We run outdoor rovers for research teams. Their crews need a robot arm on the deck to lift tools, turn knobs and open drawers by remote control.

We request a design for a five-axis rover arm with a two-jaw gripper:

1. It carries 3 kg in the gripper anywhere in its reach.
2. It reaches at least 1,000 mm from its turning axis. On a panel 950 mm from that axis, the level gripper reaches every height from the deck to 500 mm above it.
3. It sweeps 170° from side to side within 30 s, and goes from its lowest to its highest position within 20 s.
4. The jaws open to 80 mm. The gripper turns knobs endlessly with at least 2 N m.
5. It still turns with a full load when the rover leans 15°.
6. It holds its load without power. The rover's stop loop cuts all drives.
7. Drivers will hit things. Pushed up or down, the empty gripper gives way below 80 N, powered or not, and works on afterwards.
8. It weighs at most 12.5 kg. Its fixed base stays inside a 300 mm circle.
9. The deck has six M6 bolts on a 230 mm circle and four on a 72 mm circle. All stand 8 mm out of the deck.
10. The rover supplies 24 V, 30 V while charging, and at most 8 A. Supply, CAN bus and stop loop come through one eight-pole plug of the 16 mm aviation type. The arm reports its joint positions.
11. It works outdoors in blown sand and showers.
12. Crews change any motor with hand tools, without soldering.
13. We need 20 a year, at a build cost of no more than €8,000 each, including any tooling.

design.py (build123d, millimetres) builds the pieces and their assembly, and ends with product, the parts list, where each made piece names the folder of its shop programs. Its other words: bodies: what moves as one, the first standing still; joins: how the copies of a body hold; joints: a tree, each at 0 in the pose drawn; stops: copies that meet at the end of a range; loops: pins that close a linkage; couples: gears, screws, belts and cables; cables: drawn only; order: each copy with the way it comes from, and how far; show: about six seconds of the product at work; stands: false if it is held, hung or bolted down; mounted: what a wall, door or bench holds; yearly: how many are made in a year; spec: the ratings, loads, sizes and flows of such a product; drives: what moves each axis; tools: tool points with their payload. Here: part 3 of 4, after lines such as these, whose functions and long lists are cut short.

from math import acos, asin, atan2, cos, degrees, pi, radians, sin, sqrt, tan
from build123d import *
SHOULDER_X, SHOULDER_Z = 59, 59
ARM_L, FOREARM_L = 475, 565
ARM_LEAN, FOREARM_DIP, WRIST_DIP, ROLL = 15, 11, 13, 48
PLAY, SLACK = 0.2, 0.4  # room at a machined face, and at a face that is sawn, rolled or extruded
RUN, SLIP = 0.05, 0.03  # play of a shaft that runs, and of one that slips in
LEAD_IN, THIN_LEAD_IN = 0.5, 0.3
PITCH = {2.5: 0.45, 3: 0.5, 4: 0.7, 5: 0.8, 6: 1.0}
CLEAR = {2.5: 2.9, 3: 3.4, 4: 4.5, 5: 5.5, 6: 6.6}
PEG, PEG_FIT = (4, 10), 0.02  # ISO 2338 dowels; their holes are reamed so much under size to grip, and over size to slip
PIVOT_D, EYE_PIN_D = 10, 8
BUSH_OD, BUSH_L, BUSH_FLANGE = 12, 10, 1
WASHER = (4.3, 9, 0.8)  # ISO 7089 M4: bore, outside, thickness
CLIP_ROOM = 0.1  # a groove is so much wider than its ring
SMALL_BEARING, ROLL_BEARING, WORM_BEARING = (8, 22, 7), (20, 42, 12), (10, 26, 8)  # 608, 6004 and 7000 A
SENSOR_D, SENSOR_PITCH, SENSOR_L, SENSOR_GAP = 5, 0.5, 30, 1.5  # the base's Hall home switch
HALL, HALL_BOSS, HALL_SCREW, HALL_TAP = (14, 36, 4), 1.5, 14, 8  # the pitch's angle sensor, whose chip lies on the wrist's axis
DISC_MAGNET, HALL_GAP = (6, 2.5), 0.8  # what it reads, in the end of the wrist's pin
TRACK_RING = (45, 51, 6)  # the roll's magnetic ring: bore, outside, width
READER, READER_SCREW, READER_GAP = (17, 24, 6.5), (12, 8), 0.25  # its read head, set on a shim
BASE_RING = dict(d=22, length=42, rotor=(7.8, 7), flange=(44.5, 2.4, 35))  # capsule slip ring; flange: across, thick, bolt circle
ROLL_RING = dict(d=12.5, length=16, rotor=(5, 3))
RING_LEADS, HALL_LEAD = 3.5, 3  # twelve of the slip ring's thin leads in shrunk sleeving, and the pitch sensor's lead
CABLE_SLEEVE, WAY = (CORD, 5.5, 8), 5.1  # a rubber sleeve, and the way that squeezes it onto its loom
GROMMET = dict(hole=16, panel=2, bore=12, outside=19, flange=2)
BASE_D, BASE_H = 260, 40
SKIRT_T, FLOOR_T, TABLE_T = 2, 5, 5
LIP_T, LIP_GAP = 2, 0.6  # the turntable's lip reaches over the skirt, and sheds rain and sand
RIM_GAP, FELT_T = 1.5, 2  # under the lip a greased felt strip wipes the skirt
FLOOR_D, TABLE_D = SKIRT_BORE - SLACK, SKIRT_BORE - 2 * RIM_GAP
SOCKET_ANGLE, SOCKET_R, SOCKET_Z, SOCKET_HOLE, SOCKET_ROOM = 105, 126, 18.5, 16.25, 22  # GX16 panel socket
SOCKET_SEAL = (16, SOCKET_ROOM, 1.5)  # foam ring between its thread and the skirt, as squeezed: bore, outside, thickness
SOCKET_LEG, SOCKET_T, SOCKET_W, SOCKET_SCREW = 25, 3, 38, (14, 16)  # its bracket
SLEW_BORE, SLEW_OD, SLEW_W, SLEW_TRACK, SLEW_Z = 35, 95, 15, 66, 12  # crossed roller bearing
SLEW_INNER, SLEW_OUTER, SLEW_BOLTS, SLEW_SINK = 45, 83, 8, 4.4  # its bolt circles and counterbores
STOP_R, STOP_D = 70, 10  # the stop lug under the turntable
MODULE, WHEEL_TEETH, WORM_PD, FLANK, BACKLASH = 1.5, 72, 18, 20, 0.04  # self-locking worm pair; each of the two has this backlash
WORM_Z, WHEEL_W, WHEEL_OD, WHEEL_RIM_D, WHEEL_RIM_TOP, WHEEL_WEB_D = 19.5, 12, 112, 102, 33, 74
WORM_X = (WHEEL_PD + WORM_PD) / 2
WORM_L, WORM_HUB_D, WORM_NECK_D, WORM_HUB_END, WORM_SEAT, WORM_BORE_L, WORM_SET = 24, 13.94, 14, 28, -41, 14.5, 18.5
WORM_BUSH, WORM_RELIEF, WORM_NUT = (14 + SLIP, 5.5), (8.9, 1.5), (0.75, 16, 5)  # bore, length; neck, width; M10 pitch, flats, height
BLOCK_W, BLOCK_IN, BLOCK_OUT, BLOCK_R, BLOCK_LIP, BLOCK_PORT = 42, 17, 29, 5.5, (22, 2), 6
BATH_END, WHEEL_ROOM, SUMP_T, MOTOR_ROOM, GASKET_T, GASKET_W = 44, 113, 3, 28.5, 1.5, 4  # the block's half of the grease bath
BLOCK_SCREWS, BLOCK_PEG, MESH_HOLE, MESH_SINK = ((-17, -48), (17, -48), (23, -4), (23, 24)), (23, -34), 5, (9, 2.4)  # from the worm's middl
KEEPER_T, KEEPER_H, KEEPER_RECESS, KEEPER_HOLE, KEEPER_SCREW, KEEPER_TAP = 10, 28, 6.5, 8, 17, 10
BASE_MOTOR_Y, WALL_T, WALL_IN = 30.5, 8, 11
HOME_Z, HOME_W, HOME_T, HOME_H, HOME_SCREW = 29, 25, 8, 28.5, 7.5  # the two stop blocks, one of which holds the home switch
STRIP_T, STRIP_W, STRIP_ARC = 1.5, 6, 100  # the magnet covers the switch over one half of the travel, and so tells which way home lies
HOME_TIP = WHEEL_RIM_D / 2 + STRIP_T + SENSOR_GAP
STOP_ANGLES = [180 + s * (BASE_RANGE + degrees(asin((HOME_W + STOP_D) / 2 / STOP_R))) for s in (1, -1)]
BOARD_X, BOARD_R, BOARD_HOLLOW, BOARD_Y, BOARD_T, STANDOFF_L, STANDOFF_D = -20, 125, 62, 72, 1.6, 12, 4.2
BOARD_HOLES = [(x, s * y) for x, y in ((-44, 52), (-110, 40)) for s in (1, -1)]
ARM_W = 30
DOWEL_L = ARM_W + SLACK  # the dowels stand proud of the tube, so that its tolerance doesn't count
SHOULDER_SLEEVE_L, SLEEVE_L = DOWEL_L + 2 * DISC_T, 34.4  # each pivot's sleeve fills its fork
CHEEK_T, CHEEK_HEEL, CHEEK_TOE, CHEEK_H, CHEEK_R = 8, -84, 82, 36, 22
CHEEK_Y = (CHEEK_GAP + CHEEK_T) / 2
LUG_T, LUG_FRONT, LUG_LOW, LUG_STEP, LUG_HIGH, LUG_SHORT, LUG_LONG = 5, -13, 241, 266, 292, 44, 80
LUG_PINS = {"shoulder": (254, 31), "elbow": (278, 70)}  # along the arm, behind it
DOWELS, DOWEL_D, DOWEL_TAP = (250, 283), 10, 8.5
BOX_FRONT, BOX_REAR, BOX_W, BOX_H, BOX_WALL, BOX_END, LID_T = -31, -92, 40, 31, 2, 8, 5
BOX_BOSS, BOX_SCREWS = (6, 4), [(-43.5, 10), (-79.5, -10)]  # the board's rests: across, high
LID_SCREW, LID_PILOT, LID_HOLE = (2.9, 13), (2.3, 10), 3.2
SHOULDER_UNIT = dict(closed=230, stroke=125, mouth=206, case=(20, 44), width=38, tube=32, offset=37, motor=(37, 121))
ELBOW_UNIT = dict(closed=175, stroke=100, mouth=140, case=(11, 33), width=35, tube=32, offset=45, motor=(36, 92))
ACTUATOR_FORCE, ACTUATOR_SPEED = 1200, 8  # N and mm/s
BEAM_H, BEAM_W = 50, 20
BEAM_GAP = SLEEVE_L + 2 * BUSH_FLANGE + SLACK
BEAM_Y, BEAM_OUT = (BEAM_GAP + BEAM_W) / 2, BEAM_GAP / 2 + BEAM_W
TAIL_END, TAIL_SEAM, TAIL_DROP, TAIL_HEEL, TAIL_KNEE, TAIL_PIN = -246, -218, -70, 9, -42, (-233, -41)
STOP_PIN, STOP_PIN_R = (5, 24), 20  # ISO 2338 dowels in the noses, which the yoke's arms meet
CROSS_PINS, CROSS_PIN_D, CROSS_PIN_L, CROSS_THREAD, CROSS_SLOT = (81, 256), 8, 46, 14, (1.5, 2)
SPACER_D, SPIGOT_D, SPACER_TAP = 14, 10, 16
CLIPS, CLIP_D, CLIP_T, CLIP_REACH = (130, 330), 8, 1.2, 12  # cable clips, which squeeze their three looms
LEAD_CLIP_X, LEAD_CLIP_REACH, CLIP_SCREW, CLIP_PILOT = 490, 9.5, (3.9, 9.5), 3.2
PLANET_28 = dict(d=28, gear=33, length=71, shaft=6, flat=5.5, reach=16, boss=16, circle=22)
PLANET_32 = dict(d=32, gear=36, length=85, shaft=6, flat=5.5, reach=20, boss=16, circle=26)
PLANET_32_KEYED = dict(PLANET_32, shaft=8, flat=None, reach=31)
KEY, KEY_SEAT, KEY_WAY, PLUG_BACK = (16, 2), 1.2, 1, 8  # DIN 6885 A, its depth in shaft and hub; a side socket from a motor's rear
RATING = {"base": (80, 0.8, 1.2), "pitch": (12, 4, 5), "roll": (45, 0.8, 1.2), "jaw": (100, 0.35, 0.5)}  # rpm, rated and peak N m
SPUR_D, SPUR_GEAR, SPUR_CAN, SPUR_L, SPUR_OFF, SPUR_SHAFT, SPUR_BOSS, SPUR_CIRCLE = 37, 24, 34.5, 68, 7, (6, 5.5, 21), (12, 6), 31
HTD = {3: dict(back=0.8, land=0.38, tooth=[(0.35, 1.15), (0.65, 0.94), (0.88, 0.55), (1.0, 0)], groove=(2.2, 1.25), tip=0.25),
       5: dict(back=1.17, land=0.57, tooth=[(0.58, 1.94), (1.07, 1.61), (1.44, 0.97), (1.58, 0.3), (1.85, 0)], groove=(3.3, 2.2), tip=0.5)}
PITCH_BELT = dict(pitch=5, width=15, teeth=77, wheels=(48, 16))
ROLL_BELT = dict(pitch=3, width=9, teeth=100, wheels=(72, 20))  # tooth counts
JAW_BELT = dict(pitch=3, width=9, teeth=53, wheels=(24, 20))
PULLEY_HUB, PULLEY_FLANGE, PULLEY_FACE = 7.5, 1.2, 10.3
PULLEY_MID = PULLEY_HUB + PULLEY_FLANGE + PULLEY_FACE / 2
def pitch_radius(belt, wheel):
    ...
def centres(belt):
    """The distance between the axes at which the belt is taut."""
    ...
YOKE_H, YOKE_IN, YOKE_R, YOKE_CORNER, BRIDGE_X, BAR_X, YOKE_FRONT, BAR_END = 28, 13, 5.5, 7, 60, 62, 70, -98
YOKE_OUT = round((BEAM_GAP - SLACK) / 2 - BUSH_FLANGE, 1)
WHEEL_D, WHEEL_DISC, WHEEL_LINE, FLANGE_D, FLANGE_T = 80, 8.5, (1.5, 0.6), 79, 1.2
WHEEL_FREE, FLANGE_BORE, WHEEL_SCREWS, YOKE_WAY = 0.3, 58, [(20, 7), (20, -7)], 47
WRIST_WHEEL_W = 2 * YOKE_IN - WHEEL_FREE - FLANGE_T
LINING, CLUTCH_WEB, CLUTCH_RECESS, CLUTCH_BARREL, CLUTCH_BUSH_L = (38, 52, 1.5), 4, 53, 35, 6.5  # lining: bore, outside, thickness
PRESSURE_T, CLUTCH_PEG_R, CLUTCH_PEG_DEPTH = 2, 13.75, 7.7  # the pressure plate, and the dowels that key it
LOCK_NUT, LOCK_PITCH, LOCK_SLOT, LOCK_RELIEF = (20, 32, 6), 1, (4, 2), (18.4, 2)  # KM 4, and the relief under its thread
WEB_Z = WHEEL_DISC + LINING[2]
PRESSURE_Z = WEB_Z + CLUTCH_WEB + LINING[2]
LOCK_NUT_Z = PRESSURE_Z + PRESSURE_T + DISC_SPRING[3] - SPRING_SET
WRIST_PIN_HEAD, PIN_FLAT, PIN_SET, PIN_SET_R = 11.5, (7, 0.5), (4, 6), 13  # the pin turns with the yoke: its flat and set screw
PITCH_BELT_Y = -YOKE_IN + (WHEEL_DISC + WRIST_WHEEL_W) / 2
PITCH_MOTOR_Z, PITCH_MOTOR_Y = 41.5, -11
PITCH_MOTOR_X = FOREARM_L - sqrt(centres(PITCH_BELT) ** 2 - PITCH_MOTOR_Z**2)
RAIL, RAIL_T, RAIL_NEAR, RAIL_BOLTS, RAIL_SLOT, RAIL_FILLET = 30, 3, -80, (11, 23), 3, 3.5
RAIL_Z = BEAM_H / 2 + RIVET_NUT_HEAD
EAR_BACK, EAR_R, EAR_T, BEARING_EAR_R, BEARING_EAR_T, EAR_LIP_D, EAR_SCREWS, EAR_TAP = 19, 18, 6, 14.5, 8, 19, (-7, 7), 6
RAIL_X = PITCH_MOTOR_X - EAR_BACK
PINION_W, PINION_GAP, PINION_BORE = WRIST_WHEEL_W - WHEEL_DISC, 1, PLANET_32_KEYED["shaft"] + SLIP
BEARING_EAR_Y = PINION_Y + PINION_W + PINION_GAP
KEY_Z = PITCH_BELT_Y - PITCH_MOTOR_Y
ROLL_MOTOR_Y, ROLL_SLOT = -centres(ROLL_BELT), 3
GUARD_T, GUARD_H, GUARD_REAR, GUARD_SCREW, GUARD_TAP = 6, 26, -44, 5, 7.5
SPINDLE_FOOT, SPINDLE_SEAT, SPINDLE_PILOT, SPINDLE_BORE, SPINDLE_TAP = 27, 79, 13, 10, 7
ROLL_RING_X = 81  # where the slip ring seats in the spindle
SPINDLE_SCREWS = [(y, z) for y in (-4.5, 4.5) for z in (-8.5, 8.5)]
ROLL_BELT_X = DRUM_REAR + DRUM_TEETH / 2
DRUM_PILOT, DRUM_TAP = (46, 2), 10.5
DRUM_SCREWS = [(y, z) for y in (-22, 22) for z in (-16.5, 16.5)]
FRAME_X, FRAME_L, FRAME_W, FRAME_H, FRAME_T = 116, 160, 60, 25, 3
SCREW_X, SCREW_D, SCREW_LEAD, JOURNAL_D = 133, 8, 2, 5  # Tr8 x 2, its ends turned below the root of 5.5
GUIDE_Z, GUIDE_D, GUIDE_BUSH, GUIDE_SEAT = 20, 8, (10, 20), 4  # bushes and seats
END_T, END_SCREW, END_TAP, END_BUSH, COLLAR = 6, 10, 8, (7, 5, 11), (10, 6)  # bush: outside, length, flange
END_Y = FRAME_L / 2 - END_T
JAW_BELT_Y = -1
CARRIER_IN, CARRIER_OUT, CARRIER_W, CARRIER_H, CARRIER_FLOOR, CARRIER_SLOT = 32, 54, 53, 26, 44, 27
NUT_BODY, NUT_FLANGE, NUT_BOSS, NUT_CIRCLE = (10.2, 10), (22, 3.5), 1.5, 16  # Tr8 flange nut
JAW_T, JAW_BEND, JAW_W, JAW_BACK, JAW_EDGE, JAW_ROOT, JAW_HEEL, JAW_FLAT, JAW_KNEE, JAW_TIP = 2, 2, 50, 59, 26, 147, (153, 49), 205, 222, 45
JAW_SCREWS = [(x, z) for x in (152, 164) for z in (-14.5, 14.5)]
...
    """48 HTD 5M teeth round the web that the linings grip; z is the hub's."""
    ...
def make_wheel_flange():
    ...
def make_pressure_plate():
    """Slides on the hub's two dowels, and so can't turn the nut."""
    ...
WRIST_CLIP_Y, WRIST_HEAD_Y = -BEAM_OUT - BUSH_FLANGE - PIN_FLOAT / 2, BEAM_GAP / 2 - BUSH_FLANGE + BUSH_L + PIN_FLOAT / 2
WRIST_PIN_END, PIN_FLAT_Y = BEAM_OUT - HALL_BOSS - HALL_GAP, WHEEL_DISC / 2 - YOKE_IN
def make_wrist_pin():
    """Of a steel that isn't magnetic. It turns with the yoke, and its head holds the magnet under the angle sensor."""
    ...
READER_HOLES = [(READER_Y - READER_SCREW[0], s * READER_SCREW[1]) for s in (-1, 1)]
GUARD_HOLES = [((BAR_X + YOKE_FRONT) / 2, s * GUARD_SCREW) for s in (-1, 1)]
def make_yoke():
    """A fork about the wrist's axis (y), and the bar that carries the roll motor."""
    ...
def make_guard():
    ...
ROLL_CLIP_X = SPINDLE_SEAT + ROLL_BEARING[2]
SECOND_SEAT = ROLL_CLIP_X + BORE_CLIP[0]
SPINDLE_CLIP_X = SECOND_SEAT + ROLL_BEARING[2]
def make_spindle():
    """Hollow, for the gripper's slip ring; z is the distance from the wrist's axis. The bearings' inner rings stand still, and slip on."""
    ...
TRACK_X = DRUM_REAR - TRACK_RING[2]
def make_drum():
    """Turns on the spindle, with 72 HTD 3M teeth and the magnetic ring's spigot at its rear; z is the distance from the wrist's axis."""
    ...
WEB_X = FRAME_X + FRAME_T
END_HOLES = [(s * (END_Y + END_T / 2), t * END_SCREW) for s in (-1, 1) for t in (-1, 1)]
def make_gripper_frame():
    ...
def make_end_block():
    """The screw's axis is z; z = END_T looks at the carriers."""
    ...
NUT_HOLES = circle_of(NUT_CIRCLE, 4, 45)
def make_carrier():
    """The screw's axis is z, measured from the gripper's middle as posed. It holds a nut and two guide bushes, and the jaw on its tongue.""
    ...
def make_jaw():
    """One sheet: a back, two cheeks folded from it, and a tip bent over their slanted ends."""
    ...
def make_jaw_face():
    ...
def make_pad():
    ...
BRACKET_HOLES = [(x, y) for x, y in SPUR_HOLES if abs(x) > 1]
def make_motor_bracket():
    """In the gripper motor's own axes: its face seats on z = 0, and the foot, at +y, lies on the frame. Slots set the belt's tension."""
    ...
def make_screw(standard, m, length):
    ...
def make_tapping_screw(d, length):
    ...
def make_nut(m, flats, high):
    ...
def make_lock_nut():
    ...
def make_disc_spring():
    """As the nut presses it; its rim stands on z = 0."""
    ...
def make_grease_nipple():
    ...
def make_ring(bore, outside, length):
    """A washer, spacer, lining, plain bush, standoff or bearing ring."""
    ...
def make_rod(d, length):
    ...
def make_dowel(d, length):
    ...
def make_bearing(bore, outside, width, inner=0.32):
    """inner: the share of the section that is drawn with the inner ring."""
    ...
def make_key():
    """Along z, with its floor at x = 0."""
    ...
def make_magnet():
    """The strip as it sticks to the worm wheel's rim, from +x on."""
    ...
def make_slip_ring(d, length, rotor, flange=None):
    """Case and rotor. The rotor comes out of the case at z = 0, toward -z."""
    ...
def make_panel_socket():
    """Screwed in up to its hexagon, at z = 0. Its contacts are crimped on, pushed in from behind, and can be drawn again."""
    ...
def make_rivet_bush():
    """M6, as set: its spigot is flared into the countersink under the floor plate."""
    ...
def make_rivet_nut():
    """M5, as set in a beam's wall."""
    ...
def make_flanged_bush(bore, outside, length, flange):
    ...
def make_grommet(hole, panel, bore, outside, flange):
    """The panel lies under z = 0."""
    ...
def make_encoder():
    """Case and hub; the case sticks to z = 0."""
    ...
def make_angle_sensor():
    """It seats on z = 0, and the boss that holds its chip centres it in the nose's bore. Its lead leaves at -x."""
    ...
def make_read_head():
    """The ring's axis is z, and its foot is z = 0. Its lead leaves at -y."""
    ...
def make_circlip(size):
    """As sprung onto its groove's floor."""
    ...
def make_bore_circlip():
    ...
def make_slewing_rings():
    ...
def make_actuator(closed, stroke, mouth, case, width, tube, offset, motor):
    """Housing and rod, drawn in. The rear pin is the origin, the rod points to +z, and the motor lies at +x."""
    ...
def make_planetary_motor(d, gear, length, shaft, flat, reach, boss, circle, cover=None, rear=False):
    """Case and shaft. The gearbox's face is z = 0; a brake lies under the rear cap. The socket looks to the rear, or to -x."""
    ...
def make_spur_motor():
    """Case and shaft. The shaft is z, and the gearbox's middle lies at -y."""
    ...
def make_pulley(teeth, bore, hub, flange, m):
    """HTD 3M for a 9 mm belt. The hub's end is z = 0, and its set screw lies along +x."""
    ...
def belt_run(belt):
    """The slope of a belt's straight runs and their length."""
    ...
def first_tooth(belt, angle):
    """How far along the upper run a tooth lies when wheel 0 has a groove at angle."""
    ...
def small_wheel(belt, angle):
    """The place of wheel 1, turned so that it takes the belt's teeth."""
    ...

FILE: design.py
def make_belt(belt, angle):
    """Round wheel 0 at the origin and wheel 1 on +x."""
    form, apart, (slope, run) = HTD[belt["pitch"]], centres(belt), belt_run(belt)
    r1, r2 = pitch_radius(belt, 0), pitch_radius(belt, 1)
    wrap = r2 * (pi - 2 * slope)

    def at(s, h):
        s %= 2 * run + wrap + r1 * (pi + 2 * slope)
        if s < run:
            return (r1 + h) * sin(slope) + s * cos(slope), (r1 + h) * cos(slope) - s * sin(slope)
        if s < run + wrap:
            x, y = polar(r2 + h, degrees(pi / 2 - slope - (s - run) / r2))
            return apart + x, y
        if s < 2 * run + wrap:
            s -= run + wrap
            return apart + (r2 + h) * sin(slope) - s * cos(slope), -(r2 + h) * cos(slope) - s * sin(slope)
        return polar(r1 + h, degrees(slope - pi / 2 - (s - 2 * run - wrap) / r1))

    half = [(u, -form["land"] - depth) for u, depth in form["tooth"]]
    tooth = [(-u, h) for u, h in half[::-1]] + half
    inside = [at(first_tooth(belt, angle) + k * belt["pitch"] + u, h) for k in range(belt["teeth"]) for u, h in tooth]
    (x1, y1), (x2, y2) = at(0, form["back"]), at(run, form["back"])
    with BuildPart() as loop:
        with BuildLine() as back:
            Line((x1, y1), (x2, y2))
            ThreePointArc((x2, y2), (apart + r2 + form["back"], 0), (x2, -y2))
            Line((x2, -y2), (x1, -y1))
            ThreePointArc((x1, -y1), (-r1 - form["back"], 0), (x1, y1))
        extrude(Face(back.wire(), [Wire.make_polygon(inside)]).moved(Pos(0, 0, -belt["width"] / 2)), amount=belt["width"], dir=UP)
    return loop.part


SCREW_END = FRAME_L / 2 + BUSH_FLANGE + PLAY / 2 + COLLAR[1]


def make_lead_screw():
    side = [(SCREW_D, END_Y - PLAY), (JOURNAL_D, END_Y - PLAY), (JOURNAL_D, SCREW_END - LEAD_IN), (JOURNAL_D - 2 * LEAD_IN, SCREW_END), (0, SCREW_END)]
    with BuildPart() as screw:
        revolve(half_section(*[(across, -z) for across, z in side[::-1]], *side), Axis.Z)
    return screw.part


def make_lead_nut():
    """The flange seats on z = 0."""
    with BuildPart() as nut:
        with Locations((0, 0, NUT_BODY[1])):
            Cylinder(NUT_BODY[0] / 2, NUT_BODY[1] + NUT_FLANGE[1] + NUT_BOSS, align=HIGH)
        Cylinder(NUT_FLANGE[0] / 2, NUT_FLANGE[1], align=HIGH)
        Hole((SCREW_D + 0.1) / 2)
        with Locations(*NUT_HOLES):
            Hole(CLEAR[3] / 2)
    return nut.part


def make_collar():
    with BuildPart() as collar:
        add(make_rod(*COLLAR))
        Hole(JOURNAL_D / 2)
        with Locations(facing((COLLAR[0] / 2, 0, COLLAR[1] / 2), (1, 0, 0))):
            add(drilled(3, COLLAR[0] / 2), mode=CUT)
    return collar.part


SOCKET_PANEL = 2


def make_socket():
    """GX16 with eight pins, shell and nut. The flange's face is z = 0, and the plug comes from +z."""
    with BuildPart() as shell:
        revolve(half_section((0, -7.5), (16, -7.5), (16, -2.5), (19, -2.5), (19, 0), (16, 0), (16, 11.5), (13.2, 11.5), (13.2, 1), (0, 1)), Axis.Z)
        with Locations((0, 0, -12), *[(x, y, -12) for x, y in circle_of(7.6, 7, 90 + 180 / 7)]):
            Cylinder(0.5, 21.5, align=LOW)
        with Locations((0, 6.6, 1)):
            Box(2.2, 1.2, 11, align=LOW, mode=CUT)  # keyway
    with BuildPart() as nut:
        with BuildSketch(Plane.XY.offset(SOCKET_PANEL)):
            RegularPolygon(18 / 2, 6, major_radius=False)
            Circle(16.08 / 2, mode=CUT)
        extrude(amount=2)
    return shell.part, nut.part


def make_cable_clip(d, reach):
    """A nylon P-clip: the screw is z, and the cables run along y at +x."""
    outside = d / 2 + CLIP_T
    with BuildPart() as clip:
        with BuildSketch(Plane.XZ):
            with Locations((-5, 0)):
                Rectangle(reach + 5, 2 * CLIP_T, align=Align.MIN)
            with Locations((reach, outside)):
                Circle(outside)
                Circle(d / 2, mode=CUT)
        extrude(amount=5, both=True)
        Hole(4.4 / 2)
    return clip.part


# ================================================================ places
SHOULDER = Pos(SHOULDER_X, 0, SHOULDER_Z) * Rot(0, ARM_LEAN - 90, 0)  # x up the arm, z behind it
ELBOW = Pos((SHOULDER * Pos(ARM_L, 0, 0)).position) * Rot(0, FOREARM_DIP, 0)
WRIST = Pos((ELBOW * Pos(FOREARM_L, 0, 0)).position) * Rot(0, WRIST_DIP, 0)
GRIPPER = WRIST * Rot(ROLL, 0, 0)
WORLD = Location()
NEAR = Rot(90, 0, 0)  # a flat piece on edge: its y up, its z toward -y
FAR = Rot(-90, 0, 0)
ALONG = facing((0, 0, 0), (1, 0, 0), (0, 1, 0))  # a round piece on the roll axis
SIDES = (NEAR, FAR)
HANDS = (GRIPPER, GRIPPER * Rot(180, 0, 0))


def spot(frame, x=0, y=0, z=0):
    return (frame * Pos(x, y, z)).position


def way(frame, x, y, z):
    return spot(frame, x, y, z) - frame.position


POST = Pos(POST_HOLE[0], 0, BASE_H + POST_HOLE[1])
TAIL = ELBOW * Pos(TAIL_PIN[0], 0, TAIL_PIN[1])
LUGS = {name: SHOULDER * Pos(x, 0, z) for name, (x, z) in LUG_PINS.items()}


def linkage(pivot, rear, front, unit):
    """An actuator's place, how far its rod is out, the joint's range from the pose, and the shortest lever in that range."""
    reach = front.position - rear.position
    u, v = (rear.position - pivot.position).length, (front.position - pivot.position).length
    lengths = unit["closed"], unit["closed"] + unit["stroke"]
    opening = lambda w: acos((u * u + v * v - w * w) / (2 * u * v))
    travel = [int(10 * degrees(opening(w) - opening(reach.length))) / 10 for w in lengths]
    lever = min(u * v * sin(opening(w)) / w for w in lengths)
    return Pos(rear.position) * Rot(0, degrees(atan2(reach.X, reach.Z)), 0), reach.length - unit["closed"], travel, lever


LOWER, LOWER_OUT, SHOULDER_RANGE, SHOULDER_LEVER = linkage(SHOULDER, POST, LUGS["shoulder"], SHOULDER_UNIT)
UPPER, UPPER_OUT, ELBOW_RANGE, ELBOW_LEVER = linkage(ELBOW, TAIL, LUGS["elbow"], ELBOW_UNIT)

WORM_BLOCK = Pos(WORM_X, 0, WORM_Z)
WORM = WORM_BLOCK * FAR  # a crest looks at the wheel
BASE_MOTOR = WORM_BLOCK * Pos(0, BASE_MOTOR_Y, 0) * NEAR
KEEPER = WORM_BLOCK * Pos(0, WORM_BACK, 0) * NEAR
GASKET = Pos(WORM_X - BLOCK_W / 2 - GASKET_T, 0, FLOOR_T) * ALONG
PORT = WORM_BLOCK * Pos(BLOCK_OUT, WORM_SET, 0) * ALONG
ENCODER = KEEPER * Pos(0, 0, KEEPER_T)
SOCKET = outward(SOCKET_R - SOCKET_T, SOCKET_ANGLE, SOCKET_Z)
HOME_SWITCH = outward(HOME_TIP, STOP_ANGLES[0], HOME_Z)  # from the tip back
BASE_SLIP = Pos(0, 0, RING_SEAT - BASE_RING["flange"][1])
ROLL_SLIP = WRIST * facing((ROLL_RING_X + ROLL_RING["length"], 0, 0), (-1, 0, 0))
GROMMET_PLACES = [SHOULDER * facing((x, 0, s * ARM_W / 2), (0, 0, s), (0, 1, 0)) for x, s in GROMMETS]
BOX, JUNCTION_BOARD = Pos(0, 0, BASE_H + BOX_H), Pos(0, 0, BASE_H + BOX_BOSS[1])
SLEEVES = [WRIST * Pos(BRIDGE_X, 0, 0) * ALONG, GRIPPER * facing((FRAME_X - WAY / 2, 0, -DRUM_PILOT[0] / 2), DOWN),
           *[BOX * Pos(x - BOX_END / 2, y) * ALONG for name, (x, y) in BOX_WAYS.items() if name not in RING_SOCKETS]]
WRIST_SOCKET = WRIST * Pos(YOKE_WAY, -YOKE_OUT, 0) * NEAR
NOSES = ELBOW * Pos(FOREARM_L, 0, 0)
NOSE_BUSHES = [NOSES * Pos(0, y, 0) * side for y, side in ((-BEAM_OUT, NEAR), (-BEAM_GAP / 2, FAR), (BEAM_GAP / 2, NEAR))]
BELT_RISE = degrees(asin(PITCH_MOTOR_Z / centres(PITCH_BELT)))
PITCH_PLANE = ELBOW * Pos(FOREARM_L, PITCH_BELT_Y, 0) * FAR * Rot(0, 0, 180 + BELT_RISE)
PITCH_PHASE = WRIST_DIP - FOREARM_DIP - 180 - BELT_RISE
PINION = PITCH_PLANE * small_wheel(PITCH_BELT, PITCH_PHASE) * Pos(0, 0, -PINION_W / 2)
PITCH_MOTOR = ELBOW * Pos(PITCH_MOTOR_X, PITCH_MOTOR_Y, PITCH_MOTOR_Z) * FAR
BEARING_EAR = PITCH_MOTOR * Pos(0, 0, BEARING_EAR_Y - PITCH_MOTOR_Y)
WHEEL = WRIST * FAR * Pos(0, 0, -YOKE_IN)
ROLL_PLANE = WRIST * Pos(ROLL_BELT_X, 0, 0) * ALONG * Rot(0, 0, 180)
ROLL_PULLEY = ROLL_PLANE * small_wheel(ROLL_BELT, ROLL - 180) * Pos(0, 0, -PULLEY_MID)
ROLL_MOTOR = WRIST * Pos(BAR_X, ROLL_MOTOR_Y, 0) * ALONG
JAW_PLANE = GRIPPER * Pos(SCREW_X, JAW_BELT_Y, 0) * NEAR * Rot(0, 0, -90)
SCREW_PULLEY = JAW_PLANE * Rot(0, 0, 180) * Pos(0, 0, -PULLEY_MID)
JAW_PULLEY = JAW_PLANE * small_wheel(JAW_BELT, 180) * Pos(0, 0, -PULLEY_MID)
JAW_MOTOR = GRIPPER * Pos(SCREW_X, JAW_MOTOR_Y, JAW_MOTOR_Z) * NEAR
SLIDES = [hand * Pos(SCREW_X, 0, 0) * FAR for hand in HANDS]  # z from the middle out along the screw
PITCH_SENSOR = NOSES * Pos(0, BEAM_OUT, 0) * FAR
ROLL_SENSOR = WRIST * Pos(YOKE_FRONT, 0, 0) * ALONG


def radial(frame, radius, z):
    return frame * facing((radius, 0, z), (1, 0, 0))


# Each screw by its use: standard, thread, length, and the places of its copies. They are set with medium threadlocker, but for the skirt's,
# and for the slip ring's, which clamp polycarbonate and have a dry nylon patch instead.
# The mesh screws are tightened last, with the worm swung into the wheel until 0.08 of backlash is left.
# The keeper's screws get 0.8 N m, which nips the bearings with 2 kN, three times the worm's greatest thrust.
SCREWS = {
    "Skirt screw": ("ISO7380", 2.5, 8, [outward(BASE_D / 2, angle, FLOOR_T / 2) for angle in SKIRT_SCREWS]),
    "Socket screw": ("ISO7380", 4, 8, [Pos(x, y, FLOOR_T + SOCKET_T + WASHER[2]) for x, y in SOCKET_HOLES]),
    "Pedestal screw": ("ISO10642", 4, 20, [facing((x, y, FLOOR_T), DOWN) for x, y in INNER_HOLES]),
    "Pan screw": ("ISO10642", 4, 10, [facing((x, y, 0), DOWN) for x, y in PAN_HOLES]),
    "Mesh screw": ("ISO7380", 4, 10, [facing((x, y, MESH_SINK[1]), DOWN) for x, y in MESH_HOLES]),
    "Slip ring screw": ("ISO7380", 4, 8, [BASE_SLIP * facing((x, y, 0), DOWN) for x, y in RING_HOLES]),
    "Block screw": ("ISO10642", 4, 12, [facing((x, y, 0), DOWN) for x, y in BLOCK_HOLES]),
    "Ring screw": ("ISO4762", 4, 20, [facing((x, y, SLEW_Z + SLEW_SINK), DOWN) for x, y in OUTER_HOLES]),
    "Cheek screw": ("ISO10642", 4, 16, [facing((x, y, BASE_H - TABLE_T), DOWN) for x, y in TABLE_SCREWS]),
    "Keeper screw": ("ISO4762", 4, 16, [ENCODER * Pos(s * KEEPER_SCREW, 0) for s in (-1, 1)]),

    "Base motor screw": ("ISO7380", 3, 12, [BASE_MOTOR * Pos(x, y, WALL_T) for x, y in motor_holes(PLANET_28)]),
    "Worm set screw": ("ISO4026", 3, 4, [radial(WORM, PLANET_28["flat"] - PLANET_28["shaft"] / 2 + 4, WORM_SET)]),
    "Board screw": ("ISO7380", 3, 6, [Pos(x, y, STANDOFF_L + BOARD_T) for x, y in BOARD_HOLES]),
    "Junction screw": ("ISO7380", 3, 10, [JUNCTION_BOARD * Pos(x, y, BOARD_T) for x, y in BOX_SCREWS]),
    "Lug screw": ("ISO10642", 5, 12, [SHOULDER * side * Pos(x, 0, DOWEL_L / 2 + LUG_T) for side in SIDES for x in DOWELS]),
    "Tenon screw": ("ISO7380", 5, 12, [ELBOW * facing((x, s * BEAM_Y, -BEAM_H / 2), DOWN) for s in (-1, 1) for x in TENON_HOLES]),
    "Spacer screw": ("ISO7380", 6, 16, [ELBOW * Pos(x, BEAM_OUT, 0) * FAR for x in CROSS_PINS]),
    "Rail screw": ("ISO7380", 5, 12, [ELBOW * Pos(x, s * BEAM_Y, RAIL_Z + RAIL_T) for x in RAIL_HOLES for s in (-1, 1)]),
    "Ear screw": ("ISO4762", 3, 8, [ELBOW * facing((RAIL_X - RAIL_T, y, PITCH_MOTOR_Z + z), (-1, 0, 0)) for y in EAR_YS for z in EAR_SCREWS]),
    "Pitch motor screw": ("ISO10642", 3, 10, [PITCH_MOTOR * Pos(x, y, EAR_T) for x, y in motor_holes(PLANET_32)]),
    "Wheel screw": ("ISO10642", 4, 12, [WRIST * NEAR * Pos(x, y, YOKE_OUT) for x, y in WHEEL_SCREWS]),
    "Pin set screw": ("ISO4026", *PIN_SET, [radial(WHEEL * Rot(0, 0, 90), PIVOT_D / 2 - PIN_FLAT[1] + PIN_SET[1], WHEEL_DISC / 2)]),
    "Sensor screw": ("ISO7380", 3, 10, [PITCH_SENSOR * Pos(x, y, HALL[2]) for x, y in HALL_HOLES]),
    "Read head screw": ("ISO7380", 3, 12, [ROLL_SENSOR * Pos(x, y, READER[2]) for x, y in READER_HOLES]),
    "Spindle screw": ("ISO4762", 3, 16, [WRIST * facing((BRIDGE_X, y, z), (-1, 0, 0)) for y, z in SPINDLE_SCREWS]),
    "Roll motor screw": ("ISO7380", 3, 12, [ROLL_MOTOR * Pos(x, y, YOKE_FRONT - BAR_X) for x, y in motor_holes(PLANET_32)]),
    "Guard screw": ("ISO10642", 4, 12, [WRIST * Pos(x, BAR_END - GUARD_T, z) * NEAR for x, z in GUARD_HOLES]),
    "Pulley set screw": ("ISO4026", 3, 4, [radial(pulley, SPUR_SHAFT[1] - SPUR_SHAFT[0] / 2 + 4, PULLEY_HUB / 2) for pulley in (ROLL_PULLEY, JAW_PULLEY)]),
    "Frame screw": ("ISO10642", 4, 12, [GRIPPER * ALONG * Pos(x, y, WEB_X) for x, y in DRUM_SCREWS]),
    "End screw": ("ISO7380", 3, 10, [GRIPPER * facing((FRAME_X, y, z), (-1, 0, 0)) for y, z in END_HOLES]),
    "Bracket screw": ("ISO10642", 3, 6, [GRIPPER * facing((x, y, -FRAME_W / 2 - BRACKET_T), DOWN) for x, y in BRACKET_SCREWS]),
    "Jaw motor screw": ("ISO7380", 3, 6, [JAW_MOTOR * Pos(x, y, BRACKET_T) for x, y in BRACKET_HOLES]),
    "Shaft set screw": ("ISO4026", 4, 4, [radial(SCREW_PULLEY, SCREW_D / 2 + 4, PULLEY_HUB / 2)]),
    "Collar screw": ("ISO4026", 3, 4, [radial(slide, JOURNAL_D / 2 + 4, SCREW_END - COLLAR[1] / 2) for slide in SLIDES]),
    "Nut screw": ("ISO7380", 3, 10, [slide * facing((x, y, CARRIER_FLOOR - NUT_FLANGE[1]), DOWN) for slide in SLIDES for x, y in NUT_HOLES]),
    "Jaw screw": ("ISO7380", 4, 10, [hand * Pos(x, JAW_BACK, z) * FAR for hand in HANDS for x, z in JAW_SCREWS]),
}


def screws(name):
    *size, places = SCREWS[name]
    screw = make_screw(*size)
    return [place * screw for place in places]


def both_sides(frame, distance, piece):
    return [frame * side * Pos(0, 0, distance) * piece for side in SIDES]


def circlips(frame, kind):
    size, grip = PINS[kind][:2]
    return both_sides(frame, (grip + CLIP_ROOM) / 2, make_circlip(size))


def on_motor(motor, wheel):
    """A motor's shaft, turned with the wheel that it carries."""
    return Plane(origin=motor.position, x_dir=way(wheel, 1, 0, 0), z_dir=way(motor, 0, 0, 1)).location


if __name__ == "__main__":
    cheek, dowel, lug_sleeve, disc = make_cheek(), make_lug_dowel(), make_lug_sleeve(), make_shoulder_disc()
    tail_block, nose, beam_spacer, cross_pin = make_tail_block(), make_nose(), make_beam_spacer(), make_cross_pin()
    deck_insert, lug_pin, switch_block = make_deck_insert(), make_lug_pin(), make_switch_block()
    end_block, carrier, jaw, jaw_face, pad = make_end_block(), make_carrier(), make_jaw(), make_jaw_face(), make_pad()
    slew_inner, slew_outer = make_slewing_rings()
    small_inner, small_outer = make_bearing(*SMALL_BEARING)
    roll_inner, roll_outer = make_bearing(*ROLL_BEARING)
    worm_inner, worm_outer = make_bearing(*WORM_BEARING, inner=0.6)
    base_ring, base_rotor = make_slip_ring(**BASE_RING)
    roll_ring, roll_rotor = make_slip_ring(**ROLL_RING)
    lower_housing, lower_rod = make_actuator(**SHOULDER_UNIT)
    upper_housing, upper_rod = make_actuator(**ELBOW_UNIT)
    base_motor, base_shaft = make_planetary_motor(**PLANET_28)
    pitch_motor, pitch_shaft = make_planetary_motor(**PLANET_32_KEYED, cover=-80)
    roll_motor, roll_shaft = make_planetary_motor(**PLANET_32, rear=True)
    jaw_motor, jaw_shaft = make_spur_motor()
    socket, socket_nut = make_socket()
    bush, end_bush = make_flanged_bush(PIVOT_D, BUSH_OD, BUSH_L, 18), make_flanged_bush(JOURNAL_D + RUN, *END_BUSH)
    encoder, encoder_hub = make_encoder()
    washer, cable_sleeve, grommet = make_ring(*WASHER), make_ring(*CABLE_SLEEVE), make_grommet(**GROMMET)
    motor_pulley, lead_nut, collar = make_pulley(ROLL_BELT["wheels"][1], SPUR_SHAFT[0], 14, 23, 3), make_lead_nut(), make_collar()
    lining, peg, stop_pin = make_ring(*LINING), make_dowel(*PEG), make_dowel(*STOP_PIN)
    rivet_bush, standoff, rivet_nut = make_rivet_bush(), make_ring(3, STANDOFF_D, STANDOFF_L), make_rivet_nut()
    guide_rod, guide_bush = make_rod(GUIDE_D, 2 * (END_Y + GUIDE_SEAT) - PLAY), make_ring(GUIDE_D + RUN, *GUIDE_BUSH)
    cable_clip, clip_screw, lid_screw = make_cable_clip(CLIP_D, CLIP_REACH), make_tapping_screw(*CLIP_SCREW), make_tapping_screw(*LID_SCREW)
    lead_clip = ELBOW * Pos(0, BEAM_Y, 0) * Pos(LEAD_CLIP_HOLE) * FAR * Rot(0, 0, -90)
    clips = [ELBOW * Pos(x, -BEAM_GAP / 2, 0) * FAR * Rot(0, 0, -90) for x in CLIPS]

    assembly = Compound(children=[
        WORLD * make_floor_plate(),  # Floor plate-1
        WORLD * make_skirt(),  # Skirt-1
        WORLD * make_rear_skirt(),  # Rear skirt-1
        *screws("Skirt screw"),  # Skirt screw
        *[Pos(x, y, FLOOR_T) * rivet_bush for x, y in DECK_HOLES],  # Deck nut
        *[Pos(x, y) * standoff for x, y in BOARD_HOLES],  # Standoff
        Pos(0, 0, STANDOFF_L) * make_controller_board(),  # Controller board-1
        *screws("Board screw"),  # Board screw
        SOCKET_BRACKET * make_socket_bracket(),  # Socket bracket-1
        *[Pos(x, y, FLOOR_T + SOCKET_T) * washer for x, y in SOCKET_HOLES],  # Socket washer
        *screws("Socket screw"),  # Socket screw
        SOCKET * socket,  # Socket-1
        SOCKET * Pos(0, 0, SOCKET_T - SOCKET_PANEL) * socket_nut,  # Socket nut-1
        SOCKET * Pos(0, 0, SOCKET_T + 2) * make_ring(*SOCKET_SEAL),  # Socket seal-1
        Pos(0, 0, FLOOR_T) * make_pedestal(),  # Pedestal-1
        *[Pos(x, y, PLAY) * deck_insert for x, y in CENTRE_HOLES],  # Deck insert
        *[place * cable_sleeve for place in SLEEVES],  # Cable sleeve
        *screws("Pedestal screw"),  # Pedestal screw
        *screws("Pan screw"),  # Pan screw
        *[Pos(x, y) * peg for x, y in FLOOR_PEGS] + [Pos(x, y, BASE_H - TABLE_T) * peg for x, y in TABLE_PEGS],  # Dowel
        Pos(0, 0, SLEW_Z) * slew_inner,  # Slewing inner ring-1
        Pos(0, 0, SLEW_Z) * slew_outer,  # Slewing outer ring-1
        Pos(0, 0, WORM_Z) * make_worm_wheel(),  # Worm wheel-1
        *screws("Ring screw"),  # Ring screw
        WORM * make_worm(),  # Worm-1
        *screws("Worm set screw"),  # Worm set screw
        WORM_BLOCK * make_worm_block(),  # Worm block-1
        GASKET * make_bath_gasket(),  # Bath gasket-1
        PORT * make_grease_nipple(),  # Grease nipple-1
        *screws("Mesh screw"),  # Mesh screw
        *[WORM * Pos(0, 0, WORM_SEAT - k * WORM_BEARING[2]) * worm_inner for k in (1, 2)],  # Worm bearing inner ring
        *[WORM * Pos(0, 0, WORM_SEAT - k * WORM_BEARING[2]) * worm_outer for k in (1, 2)],  # Worm bearing outer ring
        KEEPER * make_nut(WORM_BEARING[0], *WORM_NUT[1:]),  # Worm nut-1
        KEEPER * make_keeper(),  # Keeper-1
        *screws("Keeper screw"),  # Keeper screw
        ENCODER * encoder,  # Encoder-1
        ENCODER * Pos(0, 0, 1) * encoder_hub,  # Encoder hub-1
        BASE_MOTOR * Pos(0, 0, WALL_T - WORM_BUSH[1]) * make_worm_bush(),  # Worm bush-1
        *screws("Block screw"),  # Block screw
        BASE_MOTOR * base_motor,  # Base motor-1
        on_motor(BASE_MOTOR, WORM) * base_shaft,  # Base motor shaft-1
        *screws("Base motor screw"),  # Base motor screw
        *[place * switch_block for place in STOP_BLOCKS],  # Switch block
        HOME_SWITCH * make_rod(SENSOR_D, SENSOR_L),  # Home switch-1
        HOME_SWITCH * Pos(0, 0, STOP_R + HOME_T / 2 - HOME_TIP) * make_nut(SENSOR_D, 8, 2.7),  # Switch nut-1
        Pos(0, 0, HOME_Z) * Rot(0, 0, STOP_ANGLES[0] - STRIP_ARC) * make_magnet(),  # Magnet-1
        WORLD * make_turntable(),  # Turntable-1
        Pos(0, 0, BASE_H - TABLE_T) * make_ring(TABLE_D, TABLE_D + 2 * FELT_T, TABLE_T - LIP_T),  # Rim seal-1
        BASE_SLIP * base_ring,  # Base slip ring-1
        BASE_SLIP * base_rotor,  # Base slip ring rotor-1
        *screws("Slip ring screw"),  # Slip ring screw
        *[Pos(0, s * CHEEK_Y + CHEEK_T / 2, BASE_H) * NEAR * cheek for s in (-1, 1)],  # Cheek
        *screws("Cheek screw"),  # Cheek screw
        BOX * make_junction_box(),  # Junction box-1
        JUNCTION_BOARD * make_junction_board(),  # Junction board-1
        *screws("Junction screw"),  # Junction screw
        BOX * make_junction_lid(),  # Junction lid-1
        *[BOX * Pos(x, y, LID_T) * lid_screw for x, y in LID_HOLES],  # Lid screw
        SHOULDER * FAR * make_shoulder_pin(),  # Shoulder pin-1
        *both_sides(SHOULDER, DOWEL_L / 2, disc),  # Shoulder disc
        *circlips(SHOULDER, "shoulder"),  # Pivot circlip
        POST * FAR * make_post_pin(),  # Post pin-1
        POST * FAR * make_post_sleeve(),  # Post sleeve-1
        *circlips(POST, "post"),  # Pin circlip
        LOWER * lower_housing,  # Shoulder actuator-1
        LOWER * Pos(0, 0, LOWER_OUT) * lower_rod,  # Shoulder rod-1
        SHOULDER * make_upper_arm(),  # Upper arm-1
        *[SHOULDER * Pos(x, 0, 0) * FAR * dowel for x in DOWELS],  # Lug dowel
        SHOULDER * Pos(0, -DOWEL_L / 2, 0) * NEAR * make_near_lug(),  # Near lug-1
        SHOULDER * Pos(0, DOWEL_L / 2, 0) * NEAR * make_far_lug(),  # Far lug-1
        *screws("Lug screw"),  # Lug screw
        *[place * grommet for place in GROMMET_PLACES],  # Arm grommet
        SHOULDER * FAR * make_shoulder_sleeve(),  # Shoulder sleeve-1
        ELBOW * FAR * make_pivot_sleeve(),  # Pivot sleeve-1
        *both_sides(SHOULDER, SHOULDER_SLEEVE_L / 2, bush) + both_sides(ELBOW, SLEEVE_L / 2, bush),  # Pivot bush
        *[place * bush for place in NOSE_BUSHES],  # Pivot bush
        *[place * FAR * lug_pin for place in LUGS.values()],  # Lug pin
        *[place * FAR * lug_sleeve for place in LUGS.values()],  # Lug sleeve
        *[copy for place in LUGS.values() for copy in circlips(place, "lug")],  # Pin circlip
        UPPER * upper_housing,  # Elbow actuator-1
        UPPER * Pos(0, 0, UPPER_OUT) * upper_rod,  # Elbow rod-1
        ELBOW * Pos(0, -BEAM_Y, 0) * make_near_beam(),  # Near beam-1
        ELBOW * Pos(0, BEAM_Y, 0) * make_far_beam(),  # Far beam-1
        *[ELBOW * Pos(0, s * BEAM_Y, 0) * NEAR * tail_block for s in (-1, 1)],  # Tail block
        *[ELBOW * Pos(FOREARM_L, s * BEAM_Y, 0) * NEAR * nose for s in (-1, 1)],  # Nose
        *[ELBOW * Pos(FOREARM_L + x, s * BEAM_OUT, z) * side * stop_pin for s, side in zip((-1, 1), (FAR, NEAR)) for x, z in STOP_PIN_HOLES],  # Stop pin
        PITCH_SENSOR * make_angle_sensor(),  # Angle sensor-1
        *screws("Sensor screw"),  # Sensor screw
        *screws("Tenon screw"),  # Tenon screw
        *[ELBOW * Pos(x, 0, 0) * FAR * beam_spacer for x in CROSS_PINS],  # Beam spacer
        *[ELBOW * Pos(x, -BEAM_OUT, 0) * NEAR * cross_pin for x in CROSS_PINS],  # Cross pin
        *screws("Spacer screw"),  # Spacer screw
        *[place * cable_clip for place in clips],  # Cable clip
        lead_clip * make_cable_clip(HALL_LEAD, LEAD_CLIP_REACH),  # Lead clip-1
        *[place * Pos(0, 0, 2 * CLIP_T) * clip_screw for place in (*clips, lead_clip)],  # Clip screw
        ELBOW * FAR * make_pivot_pin(),  # Pivot pin-1
        *circlips(ELBOW, "pivot"),  # Pivot circlip
        WRIST * FAR * make_wrist_pin(),  # Wrist pin-1
        *screws("Pin set screw"),  # Pin set screw
        WRIST * Pos(0, WRIST_CLIP_Y - CLIP_ROOM / 2, 0) * NEAR * make_circlip(PIVOT_D),  # Pivot circlip-5
        WRIST * Pos(0, WRIST_PIN_END - DISC_MAGNET[1], 0) * FAR * make_rod(*DISC_MAGNET),  # Disc magnet-1
        TAIL * FAR * make_tail_pin(),  # Tail pin-1
        TAIL * FAR * make_tail_sleeve(),  # Tail sleeve-1
        *circlips(TAIL, "tail"),  # Pin circlip
        ELBOW * Pos(RAIL_X, 0, RAIL_Z) * make_motor_rail(),  # Motor rail-1
        *screws("Rail screw"),  # Rail screw
        *[ELBOW * Pos(x, s * BEAM_Y, BEAM_H / 2) * rivet_nut for x in RAIL_HOLES for s in (-1, 1)],  # Rivet nut
        PITCH_MOTOR * make_motor_ear(),  # Motor ear-1
        BEARING_EAR * make_bearing_ear(),  # Bearing ear-1
        BEARING_EAR * small_inner,  # Small bearing inner ring-1
        BEARING_EAR * small_outer,  # Small bearing outer ring-1
        *screws("Ear screw"),  # Ear screw
        PITCH_MOTOR * pitch_motor,  # Pitch motor-1
        on_motor(PITCH_MOTOR, PINION) * pitch_shaft,  # Pitch motor shaft-1
        *screws("Pitch motor screw"),  # Pitch motor screw
        PINION * make_pinion(),  # Pinion-1
        on_motor(PITCH_MOTOR, PINION) * Pos(PLANET_32_KEYED["shaft"] / 2 - KEY_SEAT, 0, KEY_Z) * make_key(),  # Pinion key-1
        PITCH_PLANE * make_belt(PITCH_BELT, PITCH_PHASE),  # Pitch belt-1
        WHEEL * make_wrist_wheel(),  # Wrist wheel-1
        WHEEL * Pos(0, 0, WRIST_WHEEL_W) * make_wheel_flange(),  # Wheel flange-1
        WHEEL * make_clutch_hub(),  # Clutch hub-1
        *[WHEEL * Pos(x, y, BARREL_END - CLUTCH_PEG_DEPTH) * peg for x, y in CLUTCH_PEGS],  # Dowel
        WHEEL * Pos(0, 0, WHEEL_DISC) * make_clutch_bush(),  # Clutch bush-1
        *[WHEEL * Pos(0, 0, z) * lining for z in (WHEEL_DISC, WEB_Z + CLUTCH_WEB)],  # Friction lining
        WHEEL * Pos(0, 0, PRESSURE_Z) * make_pressure_plate(),  # Pressure plate-1
        WHEEL * Pos(0, 0, PRESSURE_Z + PRESSURE_T) * make_disc_spring(),  # Disc spring-1
        WHEEL * Pos(0, 0, LOCK_NUT_Z) * make_lock_nut(),  # Clutch nut-1
        WRIST * make_yoke(),  # Yoke-1
        WRIST_SOCKET * make_panel_socket(),  # Wrist socket-1
        GRIPPER * ALONG * Pos(0, 0, TRACK_X) * make_ring(*TRACK_RING),  # Magnetic ring-1
        ROLL_SENSOR * make_read_head(),  # Read head-1
        *screws("Read head screw"),  # Read head screw
        *screws("Wheel screw"),  # Wheel screw
        WRIST * Pos(0, BAR_END, 0) * NEAR * make_guard(),  # Guard-1
        *screws("Guard screw"),  # Guard screw
        ROLL_MOTOR * roll_motor,  # Roll motor-1
        on_motor(ROLL_MOTOR, ROLL_PULLEY) * roll_shaft,  # Roll motor shaft-1
        *screws("Roll motor screw"),  # Roll motor screw
        *[place * motor_pulley for place in (ROLL_PULLEY, JAW_PULLEY)],  # Motor pulley
        *screws("Pulley set screw"),  # Pulley set screw
        ROLL_PLANE * make_belt(ROLL_BELT, ROLL - 180),  # Roll belt-1
        WRIST * ALONG * make_spindle(),  # Spindle-1
        *screws("Spindle screw"),  # Spindle screw
        ROLL_SLIP * roll_ring,  # Roll slip ring-1
        ROLL_SLIP * roll_rotor,  # Roll slip ring rotor-1
        *[WRIST * ALONG * Pos(0, 0, z) * roll_inner for z in (SPINDLE_SEAT, SECOND_SEAT)],  # Roll bearing inner ring
        *[WRIST * ALONG * Pos(0, 0, z) * roll_outer for z in (SPINDLE_SEAT, SECOND_SEAT)],  # Roll bearing outer ring
        WRIST * ALONG * Pos(0, 0, SPINDLE_CLIP_X + CLIP_ROOM / 2) * make_circlip(ROLL_BEARING[0]),  # Spindle circlip-1
        GRIPPER * ALONG * Pos(0, 0, ROLL_CLIP_X) * make_bore_circlip(),  # Drum circlip-1
        GRIPPER * ALONG * make_drum(),  # Drum-1
        GRIPPER * make_gripper_frame(),  # Gripper frame-1
        *screws("Frame screw"),  # Frame screw
        *[slide * Pos(0, 0, FRAME_L / 2) * Rot(180, 0, 0) * end_block for slide in SLIDES],  # End block
        *screws("End screw"),  # End screw
        *[slide * Pos(0, 0, FRAME_L / 2) * end_bush for slide in SLIDES],  # End bush
        *[SLIDES[0] * Pos(0, s * GUIDE_Z, PLAY / 2 - END_Y - GUIDE_SEAT) * guide_rod for s in (-1, 1)],  # Guide rod

        SLIDES[0] * make_lead_screw(),  # Lead screw-1
        *[slide * Pos(0, 0, SCREW_END - COLLAR[1]) * collar for slide in SLIDES],  # Collar
        *screws("Collar screw"),  # Collar screw
        SCREW_PULLEY * make_pulley(JAW_BELT["wheels"][0], SCREW_D, 16, 26, 4),  # Screw pulley-1
        *screws("Shaft set screw"),  # Shaft set screw
        JAW_PLANE * make_belt(JAW_BELT, 180),  # Jaw belt-1
        JAW_MOTOR * make_motor_bracket(),  # Motor bracket-1
        *screws("Bracket screw"),  # Bracket screw
        JAW_MOTOR * jaw_motor,  # Jaw motor-1
        on_motor(JAW_MOTOR, JAW_PULLEY) * jaw_shaft,  # Jaw motor shaft-1
        *screws("Jaw motor screw"),  # Jaw motor screw
        *[slide * carrier for slide in SLIDES],  # Carrier
        *[slide * Pos(0, s * GUIDE_Z, CARRIER_IN + 1) * guide_bush for slide in SLIDES for s in (-1, 1)],  # Guide bush
        *[slide * Pos(0, 0, CARRIER_FLOOR) * lead_nut for slide in SLIDES],  # Lead nut
        *screws("Nut screw"),  # Nut screw
        *[hand * jaw for hand in HANDS],  # Jaw
        *[hand * Pos(JAW_FLAT + FACE_L / 2, JAW_EDGE + FACE_SET, 0) * FAR * jaw_face for hand in HANDS],  # Jaw face
        *[hand * Pos(GRIP_X, JAW_EDGE + FACE_SET, 0) * NEAR * pad for hand in HANDS],  # Pad
        *screws("Jaw screw"),  # Jaw screw
    ])


# ================================================================ product
BLACK, TAN, GREY, BRIGHT = "#1e2222 anodised aluminium", "#f0b070 anodised aluminium", "#6f8080 anodised aluminium", "#f2f2f2 anodised aluminium"
ALLOY, SHEET, HARD_ALLOY, PIN_STEEL = "aluminium 6061-T6", "aluminium 5052-H32", "aluminium 7075-T6", "stainless steel 420"
MADE = {
    "Floor plate": (ALLOY, TAN),
    "Skirt": (SHEET, TAN),
    "Rear skirt": (SHEET, TAN),
    "Socket bracket": (ALLOY, TAN),
    "Pedestal": (ALLOY, "aluminium"),
    "Deck insert": ("stainless steel 303", "stainless steel"),
    "Turntable": (ALLOY, TAN),
    "Worm": ("alloy steel 42CrMo4", "blackened steel"),
    "Worm block": (ALLOY, "aluminium"),
    "Bath gasket": ("foam", "black foam"),
    "Keeper": (ALLOY, "aluminium"),
    "Worm bush": ("phosphor bronze", "bronze"),
    "Switch block": (ALLOY, "aluminium"),
    "Controller board": ("FR4", "green plastic"),
    "Junction box": ("PA12", "black plastic"),
    "Junction lid": ("PA12", "black plastic"),
    "Junction board": ("FR4", "green plastic"),
    "Cheek": (ALLOY, BLACK),
    "Shoulder disc": (ALLOY, BRIGHT),
    "Upper arm": (ALLOY, BLACK),
    "Lug dowel": (HARD_ALLOY, "aluminium"),
    "Near lug": (ALLOY, BLACK),
    "Far lug": (ALLOY, BLACK),
    "Shoulder sleeve": (ALLOY, "aluminium"),
    "Pivot sleeve": (ALLOY, "aluminium"),
    "Post sleeve": ("phosphor bronze", "bronze"),
    "Tail sleeve": ("phosphor bronze", "bronze"),
    "Lug sleeve": ("phosphor bronze", "bronze"),
    "Shoulder pin": (PIN_STEEL, "stainless steel"),
    "Pivot pin": (PIN_STEEL, "stainless steel"),
    "Wrist pin": ("stainless steel 303", "stainless steel"),
    "Post pin": (PIN_STEEL, "blackened stainless steel"),
    "Tail pin": (PIN_STEEL, "blackened stainless steel"),
    "Lug pin": (PIN_STEEL, "blackened stainless steel"),
    "Near beam": (ALLOY, BLACK),
    "Far beam": (ALLOY, BLACK),
    "Tail block": (ALLOY, BLACK),
    "Nose": (ALLOY, BLACK),
    "Beam spacer": (ALLOY, BLACK),
    "Cross pin": ("stainless steel 303", "stainless steel"),
    "Motor rail": (ALLOY, BLACK),
    "Motor ear": (ALLOY, BRIGHT),
    "Bearing ear": (ALLOY, BLACK),
    "Pinion": (HARD_ALLOY, BLACK),
    "Clutch hub": (ALLOY, TAN),
    "Clutch bush": ("phosphor bronze", "bronze"),
    "Pressure plate": ("stainless steel 304", "stainless steel"),
    "Wrist wheel": (ALLOY, TAN),
    "Wheel flange": (SHEET, BRIGHT),
    "Yoke": (ALLOY, BLACK),
    "Guard": (ALLOY, BLACK),
    "Spindle": (HARD_ALLOY, "aluminium"),
    "Drum": (ALLOY, TAN),
    "Gripper frame": (ALLOY, GREY),
    "End block": (ALLOY, GREY),
    "Carrier": (ALLOY, BRIGHT),
    "Jaw": (SHEET, BRIGHT),
    "Jaw face": (SHEET, BRIGHT),
    "Pad": ("rubber NBR", "black rubber"),
    "Motor bracket": (ALLOY, BRIGHT),
}
pieces = {name: {"folder": name.lower().replace(" ", "_"), "material": material, "finish": finish} for name, (material, finish) in MADE.items()}
pieces |= {name: {"bought": f"{standard} M{m}x{length}", "finish": "black zinc steel"} for name, (standard, m, length, _) in SCREWS.items()}


def unit(name, material, finish, grams, **more):
    return {"bought": name, "material": material, "finish": finish, "grams": grams, **more}


def thread(m, start, end, pitch=None, male=False):
    return {"male": male, "d": m, "pitch": pitch or PITCH[m], "from": list(start), "to": list(end)}


def face_threads(holes, depth):
    return [thread(3, (x, y, 0), (x, y, -depth)) for x, y in holes]


def hub_thread(m, bore, hub, z):
    return [thread(m, (bore / 2, 0, z), (hub / 2, 0, z))]


pieces["Cross pin"]["threads"] = [thread(6, (0, 0, -CROSS_RELIEF[1]), (0, 0, -CROSS_THREAD), male=True)]
pieces["Beam spacer"]["threads"] = [thread(6, (0, 0, s * SPACER_END), (0, 0, s * (SPACER_END - SPACER_TAP))) for s in (-1, 1)]
pieces["Switch block"]["threads"] = [thread(SENSOR_D, *[(0, s * HOME_T / 2, HOME_Z - FLOOR_T) for s in (-1, 1)], SENSOR_PITCH)]
pieces["Worm"]["threads"] = [thread(WORM_BEARING[0], (0, 0, WORM_BACK), (0, 0, WORM_STUD), WORM_NUT[0], True)]
pieces["Clutch hub"]["threads"] = [thread(LOCK_NUT[0], (0, 0, BARREL_END + LOCK_RELIEF[1]), (0, 0, HUB_END), LOCK_PITCH, True)]

# The actuators and the planetary gear motors are ordered in these lengths and ratios, which aren't stock sizes.
# The worm wheel is a gear cutter's, bored and drilled to order: its throat wants a hob of the worm's own size, fed in radially.
# Pan and worm block are one closed bath, filled to 5 under the worm's axis with synthetic worm gear grease (polyglycol, NLGI 1).
SLEWING = "bolted crossed roller bearing 35 x 95 x 15, static 22.3 kN"
ANGULAR = "angular contact ball bearing 7000 A, 10 x 26 x 8, ground for preload in pairs, static 2.6 kN"
SMALL_SEALED = "deep groove ball bearing 608-2RS, 8 x 22 x 7, sealed and greased for life, static 1.37 kN"
ROLL_SEALED = "deep groove ball bearing 6004-2RS, 20 x 42 x 12, sealed and greased for life, static 5 kN"
BASE_RING_NAME = "capsule slip ring 22 x 42 with flange, 24 circuits of 2 A, sealed"
ROLL_RING_NAME = "capsule slip ring 12.5 x 16, 6 circuits of 1.5 A"
ACTUATOR = f"electric linear actuator 24 V, {ACTUATOR_FORCE} N, {ACTUATOR_SPEED} mm/s, 1.5 A"
LOWER_NAME = f"{ACTUATOR}, stroke {SHOULDER_UNIT['stroke']}, with end switches and potentiometer"
UPPER_NAME = f"short-body {ACTUATOR}, stroke {ELBOW_UNIT['stroke']}, with end switches and potentiometer"
RATED = {name: f"24 V, {rpm} rpm, {torque} N m" for name, (rpm, torque, _) in RATING.items()}
BASE_NAME = f"planetary gear motor 28 mm, {RATED['base']}, 0.65 A"
ENCODER_NAME = "magnetic kit encoder 22 mm, bore 6, 5 V, 100 lines, potted, adhesive base"
PITCH_NAME = f"planetary gear motor 32 mm, {RATED['pitch']}, 0.6 A, keyed shaft in ball bearings, holding brake"
ROLL_NAME = f"planetary gear motor 32 mm, {RATED['roll']}, 0.4 A, shaft in ball bearings, holding brake"
JAW_NAME = f"gear motor 37 mm, {RATED['jaw']}, encoder, keyed socket"
LEAD_NAME = "lead screw Tr8 x 2, right-hand and left-hand halves, both ends turned to 5 h9, with two flange nuts"
SOCKET_NAME = "GX aviation connector, 16 mm panel socket, 8 pins, 125 V, 5 A"
pieces |= {
    "Deck nut": unit("round serrated rivet bush M6 for 5 mm plate, hole 8.7", "zinc steel", "zinc steel",
                     3, set=True, threads=[thread(6, (0, 0, 4), (0, 0, -2))]),
    "Standoff": {"bought": f"STANDOFF M3x{STANDOFF_L}"}, "Socket washer": {"bought": "ISO7089 M4"}, "Worm nut": {"bought": "ISO4035 M10x0.75"},
    "Dowel": {"bought": "ISO2338 {}x{}".format(*PEG)}, "Stop pin": {"bought": "ISO2338 {}x{}".format(*STOP_PIN), "finish": "blackened steel"},
    "Switch nut": {"bought": "ISO4035 M5x0.5"}, "Clip screw": {"bought": "TAPPING {}x{}".format(*CLIP_SCREW)},
    "Lid screw": {"bought": "TAPPING {}x{}".format(*LID_SCREW), "finish": "black zinc steel"},
    "Small bearing inner ring": unit(SMALL_SEALED, "bearing steel", "ground steel", 3),
    "Small bearing outer ring": unit(SMALL_SEALED, "bearing steel", "ground steel", 9),
    "Roll bearing inner ring": unit(ROLL_SEALED, "bearing steel", "ground steel", 20),
    "Roll bearing outer ring": unit(ROLL_SEALED, "bearing steel", "ground steel", 49),
    "Slewing inner ring": unit(SLEWING, "bearing steel", "ground steel", 249, threads=[thread(4, (x, y, 0), (x, y, SLEW_W)) for x, y in INNER_HOLES]),
    "Slewing outer ring": unit(SLEWING, "bearing steel", "ground steel", 371),
    "Worm bearing inner ring": unit(ANGULAR, "bearing steel", "ground steel", 9),
    "Worm bearing outer ring": unit(ANGULAR, "bearing steel", "ground steel", 10),
    "Worm wheel": unit(f"throated worm wheel, module {MODULE}, {WHEEL_TEETH} teeth, right hand, bronze CuSn12", "phosphor bronze", "bronze", 345),
    "Base slip ring": unit(BASE_RING_NAME, "polycarbonate", "black plastic", 36), "Base slip ring rotor": unit(BASE_RING_NAME, "pa6", "black plastic", 4),
    "Roll slip ring": unit(ROLL_RING_NAME, "polycarbonate", "black plastic", 4), "Roll slip ring rotor": unit(ROLL_RING_NAME, "pa6", "black plastic", 0.5),
